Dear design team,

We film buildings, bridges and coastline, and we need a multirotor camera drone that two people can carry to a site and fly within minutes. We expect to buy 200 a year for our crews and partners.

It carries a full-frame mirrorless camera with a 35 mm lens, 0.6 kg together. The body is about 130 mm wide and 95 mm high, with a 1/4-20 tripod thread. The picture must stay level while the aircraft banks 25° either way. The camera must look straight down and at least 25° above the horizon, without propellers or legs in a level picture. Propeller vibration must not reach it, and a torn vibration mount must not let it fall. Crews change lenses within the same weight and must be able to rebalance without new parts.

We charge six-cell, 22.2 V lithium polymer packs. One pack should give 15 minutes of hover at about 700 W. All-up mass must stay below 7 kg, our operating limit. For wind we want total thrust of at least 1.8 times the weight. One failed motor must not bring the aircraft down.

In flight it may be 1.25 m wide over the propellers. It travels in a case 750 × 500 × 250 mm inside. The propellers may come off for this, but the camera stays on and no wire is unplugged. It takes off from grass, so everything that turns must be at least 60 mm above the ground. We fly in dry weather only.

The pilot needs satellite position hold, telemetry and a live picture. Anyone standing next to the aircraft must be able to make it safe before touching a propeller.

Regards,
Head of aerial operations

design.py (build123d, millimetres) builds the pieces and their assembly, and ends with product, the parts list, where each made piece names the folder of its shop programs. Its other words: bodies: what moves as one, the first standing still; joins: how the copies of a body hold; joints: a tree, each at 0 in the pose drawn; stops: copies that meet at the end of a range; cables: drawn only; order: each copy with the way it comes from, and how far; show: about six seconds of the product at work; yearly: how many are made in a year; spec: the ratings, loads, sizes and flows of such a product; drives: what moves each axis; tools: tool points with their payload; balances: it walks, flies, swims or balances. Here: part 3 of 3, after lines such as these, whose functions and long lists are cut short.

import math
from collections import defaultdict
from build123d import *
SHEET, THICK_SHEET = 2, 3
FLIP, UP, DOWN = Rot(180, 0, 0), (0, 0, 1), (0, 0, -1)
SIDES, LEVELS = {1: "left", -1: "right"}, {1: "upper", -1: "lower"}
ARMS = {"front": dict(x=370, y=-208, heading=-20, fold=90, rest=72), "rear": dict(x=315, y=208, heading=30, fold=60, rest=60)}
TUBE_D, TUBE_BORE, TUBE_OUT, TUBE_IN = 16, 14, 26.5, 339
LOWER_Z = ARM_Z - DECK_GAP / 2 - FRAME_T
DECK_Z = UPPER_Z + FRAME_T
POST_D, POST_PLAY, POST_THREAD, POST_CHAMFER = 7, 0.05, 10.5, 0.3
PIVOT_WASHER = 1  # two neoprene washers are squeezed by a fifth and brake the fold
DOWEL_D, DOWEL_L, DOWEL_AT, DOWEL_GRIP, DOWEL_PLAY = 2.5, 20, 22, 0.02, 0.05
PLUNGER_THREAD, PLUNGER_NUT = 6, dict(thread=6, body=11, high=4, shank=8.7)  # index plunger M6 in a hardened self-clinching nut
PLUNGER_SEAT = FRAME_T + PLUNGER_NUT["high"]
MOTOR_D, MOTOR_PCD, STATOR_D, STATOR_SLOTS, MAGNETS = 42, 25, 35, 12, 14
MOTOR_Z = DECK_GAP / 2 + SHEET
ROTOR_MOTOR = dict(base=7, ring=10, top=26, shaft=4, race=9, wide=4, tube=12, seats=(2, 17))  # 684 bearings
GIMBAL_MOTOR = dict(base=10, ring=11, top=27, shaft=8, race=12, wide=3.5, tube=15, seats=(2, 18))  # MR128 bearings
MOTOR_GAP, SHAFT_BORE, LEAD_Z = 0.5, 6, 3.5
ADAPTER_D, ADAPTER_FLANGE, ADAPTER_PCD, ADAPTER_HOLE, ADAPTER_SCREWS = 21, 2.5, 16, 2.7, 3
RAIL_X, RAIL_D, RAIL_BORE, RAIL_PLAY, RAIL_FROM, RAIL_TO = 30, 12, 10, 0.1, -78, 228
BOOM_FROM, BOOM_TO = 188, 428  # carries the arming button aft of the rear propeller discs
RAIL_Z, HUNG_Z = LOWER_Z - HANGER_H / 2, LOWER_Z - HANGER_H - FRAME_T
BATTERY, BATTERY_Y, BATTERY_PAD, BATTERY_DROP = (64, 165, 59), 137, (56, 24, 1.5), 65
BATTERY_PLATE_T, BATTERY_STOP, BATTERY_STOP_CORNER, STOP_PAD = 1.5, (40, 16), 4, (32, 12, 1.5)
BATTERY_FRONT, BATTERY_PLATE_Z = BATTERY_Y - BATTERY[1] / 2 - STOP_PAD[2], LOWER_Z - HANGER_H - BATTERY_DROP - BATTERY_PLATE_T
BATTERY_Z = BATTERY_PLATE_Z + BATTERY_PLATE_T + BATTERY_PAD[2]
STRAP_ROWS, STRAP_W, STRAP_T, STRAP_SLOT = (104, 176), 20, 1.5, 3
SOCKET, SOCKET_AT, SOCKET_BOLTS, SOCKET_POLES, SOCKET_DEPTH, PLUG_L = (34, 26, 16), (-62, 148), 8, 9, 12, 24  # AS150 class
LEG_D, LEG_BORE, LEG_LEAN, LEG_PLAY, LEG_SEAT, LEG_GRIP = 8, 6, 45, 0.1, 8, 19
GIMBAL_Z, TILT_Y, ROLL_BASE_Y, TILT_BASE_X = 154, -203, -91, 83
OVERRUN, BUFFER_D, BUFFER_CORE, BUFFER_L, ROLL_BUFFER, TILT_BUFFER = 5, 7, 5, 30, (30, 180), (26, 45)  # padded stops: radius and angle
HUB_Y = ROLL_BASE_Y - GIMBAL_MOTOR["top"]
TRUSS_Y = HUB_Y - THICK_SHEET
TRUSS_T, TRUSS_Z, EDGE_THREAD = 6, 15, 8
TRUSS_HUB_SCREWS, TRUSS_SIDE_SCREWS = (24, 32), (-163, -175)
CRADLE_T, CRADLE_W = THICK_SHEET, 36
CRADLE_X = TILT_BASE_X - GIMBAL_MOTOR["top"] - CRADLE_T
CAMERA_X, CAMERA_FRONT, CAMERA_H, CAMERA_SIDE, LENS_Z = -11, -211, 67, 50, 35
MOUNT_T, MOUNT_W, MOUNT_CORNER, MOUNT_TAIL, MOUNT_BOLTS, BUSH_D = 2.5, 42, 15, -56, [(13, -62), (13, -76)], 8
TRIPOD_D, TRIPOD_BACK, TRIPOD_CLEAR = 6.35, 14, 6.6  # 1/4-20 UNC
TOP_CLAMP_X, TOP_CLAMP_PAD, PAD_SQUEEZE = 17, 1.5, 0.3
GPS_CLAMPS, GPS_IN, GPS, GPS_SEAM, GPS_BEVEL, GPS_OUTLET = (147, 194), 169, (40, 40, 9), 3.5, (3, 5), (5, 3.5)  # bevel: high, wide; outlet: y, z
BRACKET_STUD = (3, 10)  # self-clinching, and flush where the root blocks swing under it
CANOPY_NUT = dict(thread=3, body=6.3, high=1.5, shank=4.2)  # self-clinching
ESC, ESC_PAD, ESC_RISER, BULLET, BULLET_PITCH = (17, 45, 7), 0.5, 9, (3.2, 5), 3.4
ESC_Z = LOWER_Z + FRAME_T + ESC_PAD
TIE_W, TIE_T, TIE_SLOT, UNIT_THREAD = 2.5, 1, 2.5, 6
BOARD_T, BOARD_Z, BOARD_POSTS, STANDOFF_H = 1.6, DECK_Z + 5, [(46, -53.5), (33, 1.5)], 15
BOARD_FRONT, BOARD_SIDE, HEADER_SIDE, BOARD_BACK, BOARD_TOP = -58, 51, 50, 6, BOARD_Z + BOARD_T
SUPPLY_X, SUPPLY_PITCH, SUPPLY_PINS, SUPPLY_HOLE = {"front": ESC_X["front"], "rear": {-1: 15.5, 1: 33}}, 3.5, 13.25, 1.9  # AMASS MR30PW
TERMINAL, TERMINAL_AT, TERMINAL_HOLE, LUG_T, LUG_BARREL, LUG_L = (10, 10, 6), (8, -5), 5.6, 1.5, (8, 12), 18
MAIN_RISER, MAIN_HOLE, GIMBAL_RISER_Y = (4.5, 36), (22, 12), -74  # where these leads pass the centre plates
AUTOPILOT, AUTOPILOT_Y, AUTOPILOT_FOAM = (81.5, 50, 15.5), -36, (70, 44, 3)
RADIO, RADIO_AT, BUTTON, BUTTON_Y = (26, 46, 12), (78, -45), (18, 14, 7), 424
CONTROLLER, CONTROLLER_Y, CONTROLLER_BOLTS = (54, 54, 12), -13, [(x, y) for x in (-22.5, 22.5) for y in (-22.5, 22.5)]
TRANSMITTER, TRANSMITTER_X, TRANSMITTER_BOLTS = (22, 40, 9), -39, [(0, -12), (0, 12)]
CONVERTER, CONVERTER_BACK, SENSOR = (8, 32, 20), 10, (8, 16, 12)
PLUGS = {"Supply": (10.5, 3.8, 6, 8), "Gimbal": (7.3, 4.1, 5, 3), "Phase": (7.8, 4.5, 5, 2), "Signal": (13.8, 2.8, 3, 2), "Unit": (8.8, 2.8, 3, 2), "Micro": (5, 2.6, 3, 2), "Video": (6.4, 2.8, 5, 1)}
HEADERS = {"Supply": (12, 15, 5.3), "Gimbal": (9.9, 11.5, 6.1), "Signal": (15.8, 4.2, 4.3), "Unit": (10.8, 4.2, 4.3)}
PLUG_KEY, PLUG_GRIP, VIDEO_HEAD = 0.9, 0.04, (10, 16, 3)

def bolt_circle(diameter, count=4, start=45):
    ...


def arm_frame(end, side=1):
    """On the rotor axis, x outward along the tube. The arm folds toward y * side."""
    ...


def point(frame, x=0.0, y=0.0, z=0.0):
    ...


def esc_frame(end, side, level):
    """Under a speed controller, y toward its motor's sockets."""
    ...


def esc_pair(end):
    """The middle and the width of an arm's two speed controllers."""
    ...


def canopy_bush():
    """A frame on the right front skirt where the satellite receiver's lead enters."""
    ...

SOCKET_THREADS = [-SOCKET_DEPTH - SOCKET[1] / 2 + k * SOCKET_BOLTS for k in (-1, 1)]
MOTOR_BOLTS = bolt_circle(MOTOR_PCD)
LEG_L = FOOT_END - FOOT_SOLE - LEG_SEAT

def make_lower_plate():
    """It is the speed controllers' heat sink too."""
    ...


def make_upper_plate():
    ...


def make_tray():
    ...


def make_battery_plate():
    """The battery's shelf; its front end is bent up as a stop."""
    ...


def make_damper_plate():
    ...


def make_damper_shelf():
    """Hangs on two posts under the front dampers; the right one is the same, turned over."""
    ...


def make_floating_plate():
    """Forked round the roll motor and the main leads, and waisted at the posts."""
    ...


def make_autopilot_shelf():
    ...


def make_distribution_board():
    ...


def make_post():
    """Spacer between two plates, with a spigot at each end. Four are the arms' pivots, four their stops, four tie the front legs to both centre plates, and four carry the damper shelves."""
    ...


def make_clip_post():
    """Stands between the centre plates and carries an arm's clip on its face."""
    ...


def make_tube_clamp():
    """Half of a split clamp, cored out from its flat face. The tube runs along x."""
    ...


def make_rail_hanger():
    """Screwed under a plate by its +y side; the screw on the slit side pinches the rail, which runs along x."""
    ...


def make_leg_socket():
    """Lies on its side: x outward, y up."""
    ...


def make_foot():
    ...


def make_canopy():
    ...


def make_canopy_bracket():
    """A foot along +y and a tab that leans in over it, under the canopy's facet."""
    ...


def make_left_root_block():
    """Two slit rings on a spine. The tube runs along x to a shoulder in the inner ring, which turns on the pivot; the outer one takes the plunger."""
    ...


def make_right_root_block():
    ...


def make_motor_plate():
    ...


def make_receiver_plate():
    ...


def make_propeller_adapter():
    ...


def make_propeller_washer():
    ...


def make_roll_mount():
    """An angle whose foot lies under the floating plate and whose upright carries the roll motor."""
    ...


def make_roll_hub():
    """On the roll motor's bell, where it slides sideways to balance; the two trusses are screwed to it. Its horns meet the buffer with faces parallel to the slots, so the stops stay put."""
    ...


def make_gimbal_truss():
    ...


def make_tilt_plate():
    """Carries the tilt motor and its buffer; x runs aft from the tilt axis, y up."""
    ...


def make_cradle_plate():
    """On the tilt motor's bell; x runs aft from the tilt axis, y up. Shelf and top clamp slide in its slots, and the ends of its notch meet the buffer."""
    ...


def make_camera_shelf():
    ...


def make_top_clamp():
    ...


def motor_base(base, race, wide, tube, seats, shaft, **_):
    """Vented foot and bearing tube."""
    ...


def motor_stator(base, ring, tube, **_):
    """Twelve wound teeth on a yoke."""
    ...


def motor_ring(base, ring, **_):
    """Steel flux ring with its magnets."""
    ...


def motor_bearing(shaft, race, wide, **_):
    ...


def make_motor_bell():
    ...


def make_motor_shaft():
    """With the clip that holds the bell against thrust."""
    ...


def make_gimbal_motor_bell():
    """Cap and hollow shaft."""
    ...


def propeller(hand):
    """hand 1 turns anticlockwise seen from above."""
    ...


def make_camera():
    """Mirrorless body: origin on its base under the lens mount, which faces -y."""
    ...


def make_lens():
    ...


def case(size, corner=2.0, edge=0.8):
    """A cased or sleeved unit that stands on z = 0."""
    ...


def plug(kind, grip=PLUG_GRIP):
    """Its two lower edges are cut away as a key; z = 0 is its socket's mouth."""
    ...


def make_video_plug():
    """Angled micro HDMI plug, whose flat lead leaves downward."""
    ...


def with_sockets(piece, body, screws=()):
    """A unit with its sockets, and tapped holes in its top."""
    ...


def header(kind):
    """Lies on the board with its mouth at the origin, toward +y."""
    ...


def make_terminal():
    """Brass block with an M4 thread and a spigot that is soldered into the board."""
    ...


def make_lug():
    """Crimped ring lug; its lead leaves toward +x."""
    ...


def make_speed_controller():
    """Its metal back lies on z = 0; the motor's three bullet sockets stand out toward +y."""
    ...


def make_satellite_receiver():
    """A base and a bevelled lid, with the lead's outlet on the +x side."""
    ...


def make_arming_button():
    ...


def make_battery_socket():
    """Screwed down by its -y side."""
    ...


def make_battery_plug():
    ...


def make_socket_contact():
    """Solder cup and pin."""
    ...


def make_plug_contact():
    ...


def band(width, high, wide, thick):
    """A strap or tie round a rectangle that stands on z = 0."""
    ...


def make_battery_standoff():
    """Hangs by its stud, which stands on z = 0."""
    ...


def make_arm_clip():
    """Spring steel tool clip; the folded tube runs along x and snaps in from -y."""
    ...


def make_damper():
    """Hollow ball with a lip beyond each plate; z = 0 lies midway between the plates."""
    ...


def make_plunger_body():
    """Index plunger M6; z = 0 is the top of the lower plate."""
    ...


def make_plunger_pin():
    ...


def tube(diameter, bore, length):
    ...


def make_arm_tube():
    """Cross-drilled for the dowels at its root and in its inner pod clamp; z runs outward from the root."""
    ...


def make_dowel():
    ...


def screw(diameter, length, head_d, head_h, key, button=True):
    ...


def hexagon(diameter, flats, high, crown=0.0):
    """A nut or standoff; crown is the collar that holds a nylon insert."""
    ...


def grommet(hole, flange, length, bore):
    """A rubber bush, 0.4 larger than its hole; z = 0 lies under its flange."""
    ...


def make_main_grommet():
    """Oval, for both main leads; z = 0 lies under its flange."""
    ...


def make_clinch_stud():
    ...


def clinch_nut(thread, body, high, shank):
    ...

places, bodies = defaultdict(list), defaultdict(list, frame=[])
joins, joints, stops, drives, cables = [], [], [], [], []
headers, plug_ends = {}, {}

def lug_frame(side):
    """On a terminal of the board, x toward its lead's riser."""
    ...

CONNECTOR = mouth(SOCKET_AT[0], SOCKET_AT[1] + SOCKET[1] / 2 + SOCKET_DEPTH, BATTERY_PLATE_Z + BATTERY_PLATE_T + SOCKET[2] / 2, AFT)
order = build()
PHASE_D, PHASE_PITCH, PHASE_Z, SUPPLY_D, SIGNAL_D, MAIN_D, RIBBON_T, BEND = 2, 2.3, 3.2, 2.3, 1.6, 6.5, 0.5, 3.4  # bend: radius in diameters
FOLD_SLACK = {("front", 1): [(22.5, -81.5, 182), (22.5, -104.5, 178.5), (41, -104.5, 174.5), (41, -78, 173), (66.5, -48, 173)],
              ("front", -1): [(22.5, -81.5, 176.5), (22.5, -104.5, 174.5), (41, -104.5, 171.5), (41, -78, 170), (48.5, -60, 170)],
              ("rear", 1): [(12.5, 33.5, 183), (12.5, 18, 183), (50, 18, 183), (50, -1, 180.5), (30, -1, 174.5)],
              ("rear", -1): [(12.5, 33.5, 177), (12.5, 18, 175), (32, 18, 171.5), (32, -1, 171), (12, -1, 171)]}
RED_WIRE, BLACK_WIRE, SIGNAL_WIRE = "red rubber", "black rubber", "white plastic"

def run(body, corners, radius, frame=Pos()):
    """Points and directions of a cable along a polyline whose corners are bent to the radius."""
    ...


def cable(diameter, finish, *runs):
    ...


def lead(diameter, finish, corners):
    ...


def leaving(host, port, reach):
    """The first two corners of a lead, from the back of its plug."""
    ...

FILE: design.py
def beside(corners, offsets):
    """A polyline moved to its left, seen from above, by an offset at each corner."""
    lefts = [Vector(a[1] - b[1], b[0] - a[0]).normalized() for a, b in zip(corners, corners[1:])]
    mitres = [(a + b) / (1 + a.dot(b)) for a, b in zip(lefts[:1] + lefts, lefts + lefts[-1:])]
    return [tuple(Vector(corner) + mitre * by) for corner, mitre, by in zip(corners, mitres, offsets)]


def wire_rotor(end, side, level):
    """Three phase wires from the motor through the tube to its speed controller, and that controller's leads to its plug."""
    frame, arm, esc = arm_frame(end, side), f"{end} {SIDES[side]} arm", esc_frame(end, side, level) * Pos(0, 0, ESC[2] / 2)
    loop, slack = (MOTOR_Z + LEAD_Z - PHASE_Z) / 2, [(side * x, y, z) for x, y, z in FOLD_SLACK[end, level]]
    middle = [point(frame, -TUBE_IN, 0, level * PHASE_Z), *slack, point(esc, 0, ESC[1] / 2 + BULLET[1])]
    for k in (-1, 0, 1):
        v, tip = k * PHASE_PITCH, TUBE_OUT + 2 + loop
        in_arm = run(arm, [(MOTOR_D / 2 - 1, v, level * (MOTOR_Z + LEAD_Z)), (tip, v, level * (MOTOR_Z + LEAD_Z)), (tip, v, level * PHASE_Z), (-TUBE_IN, v, level * PHASE_Z)], loop, frame)
        cable(PHASE_D, BLACK_WIRE, in_arm, run("frame", beside(middle, [-v] * (len(middle) - 1) + [-k * BULLET_PITCH]), BEND * PHASE_D)[1:])
    back = plug_ends[headers[end, side, level], "lead"]
    for k, diameter, finish in zip((1, 0, -1), (SUPPLY_D, SIGNAL_D, SUPPLY_D), (RED_WIRE, SIGNAL_WIRE, BLACK_WIRE)):
        start, riser, (x, y, z) = point(esc, k * SUPPLY_PITCH, -ESC[1] / 2), point(esc, k * SUPPLY_PITCH, -ESC[1] / 2 - ESC_RISER), point(back, k * SUPPLY_PITCH)
        lead(diameter, finish, [start, riser, (x, riser[1], z), (x, y, z)])


def wire_supply():
    tail, (riser_x, riser_y) = BATTERY_Y + BATTERY[1] / 2, MAIN_RISER
    for side, finish, lift in ((1, RED_WIRE, 0), (-1, BLACK_WIRE, MAIN_D + 2)):
        (x, y, z), turn, (*_, top) = point(CONNECTOR, side * SOCKET_POLES, 0, PLUG_L), tail + BEND * MAIN_D + 2 + MAIN_D + 2 - lift, point(lug_frame(side), z=LUG_BARREL[0] / 2)
        lead(MAIN_D, finish, [(side * SOCKET_POLES, tail, z), (side * SOCKET_POLES, turn, z), (x, turn, z), (x, y, z)])
        lead(MAIN_D, finish, [(x, SOCKET_AT[1] - SOCKET[1] / 2, z), (x, riser_y, z + lift), (side * riser_x, riser_y, z + lift), (side * riser_x, riser_y, top),
                              point(lug_frame(side), LUG_L, 0, LUG_BARREL[0] / 2)])
    # The gimbal's supply runs the length of the floating plate, which leaves it free on its dampers.
    start, end, under = leaving(headers["gimbal"], "lead", BOARD_FRONT - GIMBAL_RISER_Y - PLUGS["Gimbal"][3]), leaving("Gimbal controller-1", "supply", 10), LOWER_Z - 5.5
    lead(2.5, BLACK_WIRE, [*start, (0, GIMBAL_RISER_Y, under), (0, end[1][1], under), *end[::-1]])


def wire_avionics():
    autopilot, low = "Autopilot-1", DECK_Z + 2
    for port in ("signals", "power"):
        lead(2.5, BLACK_WIRE, leaving(headers[port], "lead", 9) + leaving(autopilot, port, 9 + HEADER_SIDE - AUTOPILOT[0] / 2)[::-1])
    for radio in ("Control receiver", "Telemetry radio"):
        lead(2, BLACK_WIRE, leaving(f"{radio}-1", "lead", 18.5) + leaving(autopilot, radio, 0)[:1])
    # The button's lead runs forward inside the boom, rises between the lower plate and the tray and passes under the canopy's rim.
    end, turn, rise = leaving(autopilot, "button", 28), BOOM_TO + 11, 139.5
    x = end[0][0]
    lead(2, BLACK_WIRE, [(0, BUTTON_Y + BUTTON[1] / 2, LOWER_Z + 5), (0, turn, LOWER_Z + 5), (0, turn, RAIL_Z), (0, rise, RAIL_Z), (0, rise, low),
                         (0, 86, low), (x, 86, low), (x, 46, low), *end[::-1]])
    x, y, z = point(places["Satellite receiver"][0], GPS[0] / 2 + 2, *GPS_OUTLET)
    corners = [(x, y, z), (x + 18, y + 4, z - 1), point(arm_frame("front", -1), -245, 3, TUBE_D / 2 + 1), point(canopy_bush(), 0, -1, 7), point(canopy_bush(), 0, 0, -12),
               (-58, -108, low + 6), (54, -108, low + 6), (62, -88, low + 16), *leaving(autopilot, "satellite", 28)[::-1]]
    through = run("frame", corners, BEND * 3)
    cable(3, BLACK_WIRE, [["front right arm", *at[1:]] for at in through[:5]], through[5:])


def wire_gimbal():
    controller, transmitter, radius = "Gimbal controller-1", "Video transmitter-1", BEND * SIGNAL_D
    (x, y, z), _ = leaving(controller, "roll", 0)
    lead(SIGNAL_D, BLACK_WIRE, [(x, y, z), (x, ROLL_BASE_Y - 7, z), (x, ROLL_BASE_Y - 7, GIMBAL_Z - MOTOR_D / 2)])
    lead(SIGNAL_D, BLACK_WIRE, leaving(controller, "video", 8) + leaving(transmitter, "supply", 8 + (CONTROLLER[1] - TRANSMITTER[1]) / 2)[::-1])
    outside, window = TILT_BASE_X + THICK_SHEET + 8, TRUSS_SIDE_SCREWS[1] - 1
    for above, host, port, reach in ((1.8, controller, "sensor", 6), (0, controller, "tilt", 8), (-1.8, transmitter, "picture", 17)):
        start, z = leaving(host, port, reach), GIMBAL_Z + above
        y = start[1][1]
        across = [(-10, y, start[1][2])] if host == transmitter else []
        shaft = run("frame", [*start, *across, (0, y, z), (0, ROLL_BASE_Y + 6, z)], radius)
        along = [(0, HUB_Y, z), (0, TRUSS_Y - 8, z), (40, -137, z)]
        if port == "tilt":
            cable(SIGNAL_D, BLACK_WIRE, shaft, run("roll", along + [(TILT_BASE_X - 7, -158, z), (TILT_BASE_X - 7, TILT_Y + MOTOR_D / 2, z)], radius))
            continue
        arm = run("roll", along + [(68, -154, z), (68, window, z), (outside, window, z), (outside, TILT_Y, z), (TILT_BASE_X, TILT_Y, z)], radius)
        end = point(places["Gimbal sensor"][0], -2, 3) if port == "sensor" else point(plug_ends["Video converter-1", "picture"])
        cable(SIGNAL_D, BLACK_WIRE, shaft, arm, run("tilt", [(CRADLE_X + CRADLE_T, TILT_Y, z), (end[0], TILT_Y, z), end], radius))
    # The flat HDMI lead hangs in a fold, which lets the camera slide to balance.
    x, y, z = point(plug_ends["Camera-1", "picture"], 0, -0.75 * VIDEO_HEAD[1], VIDEO_HEAD[2] / 2)
    to_x, _, to_z = point(places["Video converter"][0], z=CONVERTER[2])
    cable(RIBBON_T, BLACK_WIRE, run("tilt", [(x, y, z), (x, y, to_z + 3), (x + 3.5, y, to_z + 3), (x + 3.5, y, to_z + 14), (to_x + 2, y, to_z + 14), (to_x + 2, y, to_z)], BEND * RIBBON_T))


for arm_end in ARMS:
    for arm_side in SIDES:
        for rotor_level in LEVELS:
            wire_rotor(arm_end, arm_side, rotor_level)
wire_supply()
wire_avionics()
wire_gimbal()


# ---------------------------------------------------------------- pieces

def made(folder, maker, material, finish, **more):
    return maker, {"folder": folder, "material": material, "finish": finish, **more}


def bought(name, maker, finish, grams=None, material=None, **more):
    return maker, {"bought": name, "finish": finish, **({"grams": grams} if grams else {}), **({"material": material} if material else {}), **more}


def tapped(points, z0, z1, diameter=3, pitch=0.5, male=False):
    return [{"male": male, "d": diameter, "pitch": pitch, "from": [x, y, z0], "to": [x, y, z1]} for x, y in points]


def tapped_unit(name, piece, size, screws, grams):
    return bought(name, lambda: with_sockets(piece, case(size, 4), screws), BLACK, grams, threads=tapped(screws, size[2], size[2] - UNIT_THREAD))


def button_screw(length):
    return bought(f"ISO7380 M3x{length}", lambda: screw(3, length, 5.7, 1.65, 2), "steel")


LAMINATE, CARBON, RED, RED_PLASTIC, BLACK = "phenolic laminate", "#262628 plastic", "#b3171b anodised aluminium", "#d01c1c plastic", "black plastic"
PLATE, ANODISED = "aluminium 7075-T6", "#222224 anodised aluminium"
ROTOR_UNIT, GIMBAL_UNIT = "brushless outrunner motor 3510, 360 rpm/V, 22.2 V, 15 A peak", "brushless gimbal motor 3510, hollow shaft, 12 V 1.2 A"
PLUNGER_UNIT, CAMERA_UNIT = "spring index plunger M6, pin 4", "mirrorless camera with 35 mm lens"
SOCKET_UNIT, PLUG_UNIT = "AS150 class two-pole socket, 7 mm contacts, 150 A", "AS150 class two-pole anti-spark plug, 7 mm contacts, 150 A"
CONNECTORS = {"Supply": ("AMASS MR30, 3 poles, 15 A, 30 A peak", "yellow plastic", 1.2), "Gimbal": ("JST XH, 3 poles, 3 A", "white plastic", 0.3), "Signal": ("JST GH, 10 poles, 1 A", "white plastic", 0.2),
              "Phase": ("JST PH, 3 poles, 2 A", "white plastic", 0.2), "Unit": ("JST GH, 6 poles, 1 A", "white plastic", 0.1), "Micro": ("JST GH, 4 poles, 1 A", "white plastic", 0.1)}
PIECES = {
    "Lower plate": made("lower_plate", make_lower_plate, PLATE, ANODISED),
    "Upper plate": made("upper_plate", make_upper_plate, PLATE, ANODISED),
    "Tray": made("tray", make_tray, PLATE, ANODISED),
    "Battery plate": made("battery_plate", make_battery_plate, "aluminium 5052-H32", ANODISED),
    "Damper plate": made("damper_plate", make_damper_plate, PLATE, ANODISED),
    "Damper shelf": made("damper_shelf", make_damper_shelf, PLATE, ANODISED),
    "Floating plate": made("floating_plate", make_floating_plate, PLATE, ANODISED),
    "Autopilot shelf": made("autopilot_shelf", make_autopilot_shelf, LAMINATE, CARBON),
    "Motor plate": made("motor_plate", make_motor_plate, PLATE, ANODISED),
    "Receiver plate": made("receiver_plate", make_receiver_plate, LAMINATE, CARBON),
    "Roll hub": made("roll_hub", make_roll_hub, PLATE, ANODISED),
    "Tilt plate": made("tilt_plate", make_tilt_plate, PLATE, ANODISED),
    "Cradle plate": made("cradle_plate", make_cradle_plate, PLATE, ANODISED),
    "Gimbal truss": made("gimbal_truss", make_gimbal_truss, "aluminium 6061-T6", RED),
    "Camera shelf": made("camera_shelf", make_camera_shelf, "aluminium 6061-T6", RED),
    "Top clamp": made("top_clamp", make_top_clamp, "aluminium 6061-T6", RED),
    "Left root block": made("left_root_block", make_left_root_block, "aluminium 6061-T6", RED),
    "Right root block": made("right_root_block", make_right_root_block, "aluminium 6061-T6", RED),
    "Clip post": made("clip_post", make_clip_post, "aluminium 6061-T6", ANODISED),
    "Leg socket": made("leg_socket", make_leg_socket, "aluminium 6061-T6", RED),
    "Post": made("post", make_post, "aluminium 7075-T6", ANODISED),
    "Propeller adapter": made("propeller_adapter", make_propeller_adapter, "aluminium 6061-T6", ANODISED),
    "Propeller washer": made("propeller_washer", make_propeller_washer, "aluminium 6061-T6", ANODISED),
    "Roll mount": made("roll_mount", make_roll_mount, "aluminium 5052-H32", ANODISED),
    "Canopy bracket": made("canopy_bracket", make_canopy_bracket, "aluminium 5052-H32", ANODISED),
    "Tube clamp": made("tube_clamp", make_tube_clamp, "PA6-GF30", RED_PLASTIC),
    "Rail hanger": made("rail_hanger", make_rail_hanger, "aluminium 6061-T6", RED),
    "Foot": made("foot", make_foot, "silicone", "#d81e28 rubber"),
    "Canopy": made("canopy", make_canopy, "ASA", "#e01810 plastic"),
    "Distribution board": made("distribution_board", make_distribution_board, "FR4", "black plastic"),
    "Arm tube": bought("roll-wrapped carbon tube 16 x 14, cut and cross-drilled", make_arm_tube, CARBON, 27, "carbon fibre"),
    "Rail": bought("roll-wrapped carbon tube 12 x 10", lambda: tube(RAIL_D, RAIL_BORE, RAIL_TO - RAIL_FROM), CARBON, 16, "carbon fibre"),
    "Tail boom": bought("roll-wrapped carbon tube 12 x 10", lambda: tube(RAIL_D, RAIL_BORE, BOOM_TO - BOOM_FROM), CARBON, 13, "carbon fibre"),
    "Leg": bought("roll-wrapped carbon tube 8 x 6", lambda: tube(LEG_D, LEG_BORE, LEG_L), CARBON, 7, "carbon fibre"),
    "Motor base": bought(ROTOR_UNIT, lambda: motor_base(**ROTOR_MOTOR), RED, 14, "aluminium", threads=tapped(MOTOR_BOLTS, 0, 4.5)),
    "Motor stator": bought(ROTOR_UNIT, lambda: motor_stator(**ROTOR_MOTOR), "copper", 52),
    "Motor bearing": bought(ROTOR_UNIT, lambda: motor_bearing(**ROTOR_MOTOR), "steel", 1),
    "Motor ring": bought(ROTOR_UNIT, lambda: motor_ring(**ROTOR_MOTOR), "blackened steel", 26),
    "Motor bell": bought(ROTOR_UNIT, make_motor_bell, RED, 10, "aluminium", threads=tapped(bolt_circle(ADAPTER_PCD, ADAPTER_SCREWS, 0), ROTOR_MOTOR["top"], ROTOR_MOTOR["top"] - 4.5, 2.5, 0.45)),
    "Motor shaft": bought(ROTOR_UNIT, make_motor_shaft, "steel", 3),
    "Gimbal motor base": bought(GIMBAL_UNIT, lambda: motor_base(**GIMBAL_MOTOR), RED, 18, "aluminium", threads=tapped(MOTOR_BOLTS, 0, 4.5)),
    "Gimbal motor stator": bought(GIMBAL_UNIT, lambda: motor_stator(**GIMBAL_MOTOR), "copper", 50),
    "Gimbal motor bearing": bought(GIMBAL_UNIT, lambda: motor_bearing(**GIMBAL_MOTOR), "steel", 1),
    "Gimbal motor ring": bought(GIMBAL_UNIT, lambda: motor_ring(**GIMBAL_MOTOR), "blackened steel", 30),
    "Gimbal motor bell": bought(GIMBAL_UNIT, make_gimbal_motor_bell, RED, 13, "aluminium", threads=tapped(MOTOR_BOLTS, GIMBAL_MOTOR["top"], GIMBAL_MOTOR["top"] - 4.3)),
    "Propeller CCW": bought("carbon propeller 15 x 5, anticlockwise", lambda: propeller(1), "#38383c plastic", 22, "carbon fibre"),
    "Propeller CW": bought("carbon propeller 15 x 5, clockwise", lambda: propeller(-1), "#38383c plastic", 22, "carbon fibre"),
    "Camera": bought(CAMERA_UNIT, make_camera, BLACK, 465, threads=tapped([(0, TRIPOD_BACK)], 0, 5.5, TRIPOD_D, 1.27)),
    "Lens": bought(CAMERA_UNIT, make_lens, BLACK, 120),
    "Tripod screw": bought("tripod screw 1/4-20 x 10", lambda: screw(TRIPOD_D, 10, 12, 3.3, 4), "steel", 5, "stainless steel 304", threads=tapped([(0, 0)], 0, -10, TRIPOD_D, 1.27, True)),

    "Plunger body": bought(PLUNGER_UNIT, make_plunger_body, "blackened steel", 6, "steel", threads=tapped([(0, 0)], -0.2, -PLUNGER_SEAT, PLUNGER_THREAD, 1, True)),
    "Plunger pin": bought(PLUNGER_UNIT, make_plunger_pin, BLACK, 3, "steel"),
    "Arm clip": bought("spring steel tool clip for a 16 tube, 15 x 0.8, plastic-coated, pull-out 50 N", make_arm_clip, "blackened steel", 5, "spring steel", flexible=True),
    "Damper": bought("silicone ball damper for 2 mm plates, 600 g", make_damper, "black rubber", 1, "silicone"),
    "Buffer post": bought("round tapped aluminium spacer M3 x 30", lambda: tube(BUFFER_CORE, 3, BUFFER_L), "aluminium", 1.1, "aluminium", threads=tapped([(0, 0)], 0, BUFFER_L)),
    "Buffer sleeve": bought("silicone tube 7 x 4.8", lambda: tube(BUFFER_D, BUFFER_CORE - 0.2, BUFFER_L), "black rubber", 0.7, "silicone"),
    "Speed controller": bought("brushless speed controller 6S 30 A with heat spreader and bullet sockets", make_speed_controller, BLACK, 25),
    "Thermal pad": bought("self-adhesive thermal pad 35 x 45 x 0.5", lambda: case((esc_pair("front")[1], ESC[1], ESC_PAD), 3, 0), "dark grey rubber", 2, "silicone"),
    "Autopilot": bought("32-bit flight controller with gyroscopes, accelerometers and barometer, side-entry sockets, 5 V 1.5 W", lambda: with_sockets("Autopilot", case(AUTOPILOT, 3, 1.5)), BLACK, 38),
    "Satellite receiver": bought("GPS receiver with compass, 5 V 0.3 W", make_satellite_receiver, "#303030 plastic", 17),
    "Control receiver": bought("2.4 GHz control receiver with built-in aerials, 5 V 0.5 W", lambda: with_sockets("Control receiver", case(RADIO)), BLACK, 16),
    "Telemetry radio": bought("telemetry radio with built-in aerial, 5 V 0.5 W", lambda: with_sockets("Telemetry radio", case(RADIO)), BLACK, 16),
    "Arming button": bought("arming switch with lamp and buzzer, 3.3 V", make_arming_button, BLACK, 4),
    "Gimbal controller": tapped_unit("two-axis gimbal controller, 8 to 25 V, 1.5 A an axis", "Gimbal controller", CONTROLLER, CONTROLLER_BOLTS, 26),
    "Gimbal sensor": bought("inertial sensor for the gimbal controller, 5 V", lambda: case(SENSOR, 1, 0.5), BLACK, 2),
    "Video converter": bought("HDMI to analogue video converter with flat lead, 7 to 26 V 1 W", lambda: with_sockets("Video converter", case(CONVERTER)), BLACK, 12),
    "Video transmitter": tapped_unit("5.8 GHz video transmitter in a metal case, with patch aerial, 7 to 26 V 3 W", "Video transmitter", TRANSMITTER, TRANSMITTER_BOLTS, 18),
    **{f"{kind} plug": bought(f"plug {name}", lambda kind=kind: plug(kind), finish, grams) for kind, (name, finish, grams) in CONNECTORS.items()},
    **{f"{kind} header": bought(f"side-entry header {name}", lambda kind=kind: header(kind), finish, grams) for kind, (name, finish, grams) in CONNECTORS.items() if kind in HEADERS},
    "Video plug": bought("angled micro HDMI plug for a flat lead", make_video_plug, BLACK, 1),
    "Terminal": bought("solder terminal M4, 150 A", make_terminal, "brass", 4.5, "brass", threads=tapped([(0, 0)], TERMINAL[2], -BOARD_T, 4, 0.7)),
    "Ring lug": bought("tinned copper ring lug 8 AWG, M4", make_lug, "tin", 3, "copper"),
    "Battery": bought("lithium polymer battery 6S 22.2 V 10 Ah 25C, with balance lead", lambda: case(BATTERY, 4, 3), "#202024 plastic", 1350),
    "Battery socket": bought(SOCKET_UNIT, make_battery_socket, BLACK, 9,
                             threads=[{"male": False, "d": 3, "pitch": 0.5, "from": [0, -SOCKET[2] / 2, z], "to": [0, UNIT_THREAD - SOCKET[2] / 2, z]} for z in SOCKET_THREADS]),
    "Socket contact": bought(SOCKET_UNIT, make_socket_contact, "brass", 5),
    "Battery plug": bought(PLUG_UNIT, make_battery_plug, BLACK, 7),
    "Plug contact": bought(PLUG_UNIT, make_plug_contact, "brass", 5),
    "Strap": bought("hook-and-loop strap 20 x 400", lambda: band(BATTERY[0], BATTERY_Z + BATTERY[2] - BATTERY_PLATE_Z, STRAP_W, STRAP_T), "black fabric", 6, "fabric", flexible=True),
    "Battery pad": bought("self-adhesive rubber pad 56 x 24 x 1.5", lambda: case(BATTERY_PAD, 2, 0), "black rubber", 2.3, "rubber"),
    "Stop pad": bought("self-adhesive rubber pad 32 x 12 x 1.5", lambda: case(STOP_PAD, 2, 0), "black rubber", 0.7, "rubber"),
    "Battery standoff": bought("male-female aluminium standoff M3 x 65", make_battery_standoff, ANODISED, 4.5, "aluminium",
                               threads=tapped([(0, 0)], 0, UNIT_THREAD, male=True) + tapped([(0, 0)], -BATTERY_DROP, EDGE_THREAD - BATTERY_DROP)),
    "Autopilot foam": bought("double-sided damping foam 44 x 70 x 3", lambda: case(AUTOPILOT_FOAM, 2, 0), "dark grey rubber", 2, "foam"),
    "Receiver pad": bought("double-sided foam tape 22 x 22 x 2", lambda: case((22, 22, 2), 2, 0), "black rubber", 0.3, "foam"),
    "Clamp pad": bought("self-adhesive rubber pad 18 x 22 x 1.5", lambda: case((18, 22, TOP_CLAMP_PAD), 2, 0), "black rubber", 0.5, "rubber"),
    "Board spacer": bought("tapped aluminium spacer M3 x 5", lambda: hexagon(3, 5.5, BOARD_Z - DECK_Z), "aluminium", 0.3, "aluminium", threads=tapped([(0, 0)], 0, BOARD_Z - DECK_Z)),
    "Standoff": bought("nylon standoff M3 x 15", lambda: hexagon(3, 5.5, STANDOFF_H), "white plastic", 0.3, "PA6", threads=tapped([(0, 0)], 0, STANDOFF_H)),
    "Cable bush": bought("rubber cable grommet for an 8 hole", lambda: grommet(BUSH_D, BUSH_D + 3, MOUNT_T + 0.5, SHAFT_BORE), "black rubber", 0.2, "rubber"),
    "Main grommet": bought("oval rubber cable grommet for a 22 x 12 hole", make_main_grommet, "black rubber", 0.5, "rubber"),
    "Tube grommet": bought("rubber cable grommet for a 14 hole", lambda: grommet(TUBE_BORE, TUBE_D, 5, 11), "black rubber", 0.6, "rubber"),
    "Cable tie": bought("nylon cable tie 2.5 x 140, 80 N", lambda: band(esc_pair("front")[1], ESC_Z + ESC[2] - LOWER_Z, TIE_W, TIE_T), BLACK, 0.4, "PA6", flexible=True),
    "Pivot washer": bought("self-adhesive neoprene washer 7 x 11 x 1", lambda: tube(11, POST_D, PIVOT_WASHER), "black rubber", 0.1, "rubber CR"),
    "Dowel": bought(f"ISO2338 {DOWEL_D}x{DOWEL_L}", make_dowel, "steel"),
    "Clinch nut": bought("CLINCH M3", lambda: clinch_nut(**CANOPY_NUT), "steel"),
    "Clinch stud": bought("STUD M{}x{}".format(*BRACKET_STUD), make_clinch_stud, "steel"),
    "Plunger nut": bought("CLINCH M6", lambda: clinch_nut(**PLUNGER_NUT), "steel"),
    "Nut M3": bought("ISO10511 M3", lambda: hexagon(3, 5.5, 2.4, 1.6), "steel"),
    "Propeller nut": bought("ISO7040 M6", lambda: hexagon(6, 10, 5.2, 1.8), "blackened steel"),
    "Pinch screw": bought("ISO4762 M3x20", lambda: screw(3, 20, 5.5, 3, 2.5, False), "blackened steel"),
    "Screw M2.5x6": bought("ISO7380 M2.5x6", lambda: screw(2.5, 6, 4.7, 1.4, 1.5), "blackened steel"),
    "Screw M4x6": bought("ISO7380 M4x6", lambda: screw(4, 6, 7.6, 2.2, 2.5), "steel"),
    **{f"Screw M3x{length}": button_screw(length) for length in (6, 8, 10, 16, 20, 35)},
}


def copies(piece):
    shape = PIECES[piece][0]()
    return [at * shape for at in places[piece]]


if __name__ == "__main__":
    assembly = Compound(children=[
        *copies("Lower plate"),  # Lower plate
        *copies("Upper plate"),  # Upper plate
        *copies("Tray"),  # Tray
        *copies("Battery plate"),  # Battery plate
        *copies("Damper plate"),  # Damper plate
        *copies("Damper shelf"),  # Damper shelf
        *copies("Floating plate"),  # Floating plate
        *copies("Autopilot shelf"),  # Autopilot shelf
        *copies("Motor plate"),  # Motor plate
        *copies("Receiver plate"),  # Receiver plate
        *copies("Roll hub"),  # Roll hub
        *copies("Tilt plate"),  # Tilt plate
        *copies("Cradle plate"),  # Cradle plate
        *copies("Gimbal truss"),  # Gimbal truss
        *copies("Camera shelf"),  # Camera shelf
        *copies("Top clamp"),  # Top clamp
        *copies("Left root block"),  # Left root block
        *copies("Right root block"),  # Right root block
        *copies("Clip post"),  # Clip post
        *copies("Leg socket"),  # Leg socket
        *copies("Post"),  # Post
        *copies("Propeller adapter"),  # Propeller adapter
        *copies("Propeller washer"),  # Propeller washer
        *copies("Roll mount"),  # Roll mount
        *copies("Canopy bracket"),  # Canopy bracket
        *copies("Tube clamp"),  # Tube clamp
        *copies("Rail hanger"),  # Rail hanger
        *copies("Foot"),  # Foot
        *copies("Canopy"),  # Canopy
        *copies("Distribution board"),  # Distribution board
        *copies("Arm tube"),  # Arm tube
        *copies("Tail boom"),  # Tail boom
        *copies("Rail"),  # Rail
        *copies("Leg"),  # Leg
        *copies("Motor base"),  # Motor base
        *copies("Motor stator"),  # Motor stator
        *copies("Motor bearing"),  # Motor bearing
        *copies("Motor ring"),  # Motor ring
        *copies("Motor bell"),  # Motor bell
        *copies("Motor shaft"),  # Motor shaft
        *copies("Gimbal motor base"),  # Gimbal motor base
        *copies("Gimbal motor stator"),  # Gimbal motor stator
        *copies("Gimbal motor bearing"),  # Gimbal motor bearing
        *copies("Gimbal motor ring"),  # Gimbal motor ring
        *copies("Gimbal motor bell"),  # Gimbal motor bell
        *copies("Propeller CCW"),  # Propeller CCW
        *copies("Propeller CW"),  # Propeller CW
        *copies("Camera"),  # Camera
        *copies("Lens"),  # Lens
        *copies("Tripod screw"),  # Tripod screw
        *copies("Plunger body"),  # Plunger body
        *copies("Plunger pin"),  # Plunger pin
        *copies("Arm clip"),  # Arm clip
        *copies("Damper"),  # Damper
        *copies("Buffer post"),  # Buffer post
        *copies("Buffer sleeve"),  # Buffer sleeve
        *copies("Speed controller"),  # Speed controller
        *copies("Thermal pad"),  # Thermal pad
        *copies("Autopilot"),  # Autopilot
        *copies("Satellite receiver"),  # Satellite receiver
        *copies("Control receiver"),  # Control receiver
        *copies("Telemetry radio"),  # Telemetry radio
        *copies("Arming button"),  # Arming button
        *copies("Gimbal controller"),  # Gimbal controller
        *copies("Gimbal sensor"),  # Gimbal sensor
        *copies("Video converter"),  # Video converter
        *copies("Video transmitter"),  # Video transmitter
        *copies("Supply plug"),  # Supply plug
        *copies("Gimbal plug"),  # Gimbal plug
        *copies("Phase plug"),  # Phase plug
        *copies("Signal plug"),  # Signal plug
        *copies("Unit plug"),  # Unit plug
        *copies("Micro plug"),  # Micro plug
        *copies("Supply header"),  # Supply header
        *copies("Gimbal header"),  # Gimbal header
        *copies("Signal header"),  # Signal header
        *copies("Unit header"),  # Unit header
        *copies("Video plug"),  # Video plug
        *copies("Terminal"),  # Terminal
        *copies("Ring lug"),  # Ring lug
        *copies("Battery"),  # Battery
        *copies("Battery socket"),  # Battery socket
        *copies("Socket contact"),  # Socket contact
        *copies("Battery plug"),  # Battery plug
        *copies("Plug contact"),  # Plug contact
        *copies("Strap"),  # Strap
        *copies("Battery pad"),  # Battery pad
        *copies("Stop pad"),  # Stop pad
        *copies("Battery standoff"),  # Battery standoff
        *copies("Autopilot foam"),  # Autopilot foam
        *copies("Receiver pad"),  # Receiver pad
        *copies("Clamp pad"),  # Clamp pad
        *copies("Board spacer"),  # Board spacer
        *copies("Standoff"),  # Standoff
        *copies("Cable bush"),  # Cable bush
        *copies("Main grommet"),  # Main grommet
        *copies("Tube grommet"),  # Tube grommet
        *copies("Cable tie"),  # Cable tie
        *copies("Pivot washer"),  # Pivot washer
        *copies("Dowel"),  # Dowel
        *copies("Clinch nut"),  # Clinch nut
        *copies("Clinch stud"),  # Clinch stud
        *copies("Plunger nut"),  # Plunger nut
        *copies("Nut M3"),  # Nut M3
        *copies("Propeller nut"),  # Propeller nut
        *copies("Pinch screw"),  # Pinch screw
        *copies("Screw M2.5x6"),  # Screw M2.5x6
        *copies("Screw M4x6"),  # Screw M4x6
        *copies("Screw M3x6"),  # Screw M3x6
        *copies("Screw M3x8"),  # Screw M3x8
        *copies("Screw M3x10"),  # Screw M3x10
        *copies("Screw M3x16"),  # Screw M3x16
        *copies("Screw M3x20"),  # Screw M3x20
        *copies("Screw M3x35"),  # Screw M3x35
    ])

ROTORS = [joint["name"] for joint in joints if joint["name"].endswith("rotor")]


def flying(turns, **gimbal):
    return {"move": {**{name: 360 * turns for name in ROTORS}, **gimbal}, "seconds": 1.2, "steady": True}


product = {
    "name": "Coaxial X8 camera drone",
    "yearly": 200,
    "pieces": {name: entry for name, (_, entry) in PIECES.items()},
    "bodies": dict(bodies),
    "joins": joins,
    "joints": joints,
    "stops": stops,
    "drives": drives,
    "tools": [{"on": "Camera shelf-1", "at": [CAMERA_X, TILT_Y, GIMBAL_Z], "payload_kg": 0.6}],
    "balances": True,
    "cables": cables,
    "order": order,
    "show": [flying(1), flying(3, tilt=90), flying(6, tilt=-20, roll=25), flying(9, tilt=20, roll=-25), flying(12, tilt=0, roll=0)],
    "spec": {"grams": 5000, "volts": 22.2, "watts": 700, "run_hours": 0.25,
             "loads": [{"on": f"Arm tube-{k}", "newtons": 29, "way": UP, "at": point(arm_frame(end))} for k, end in enumerate(ARMS, 1)]},  # full thrust of a pair
}
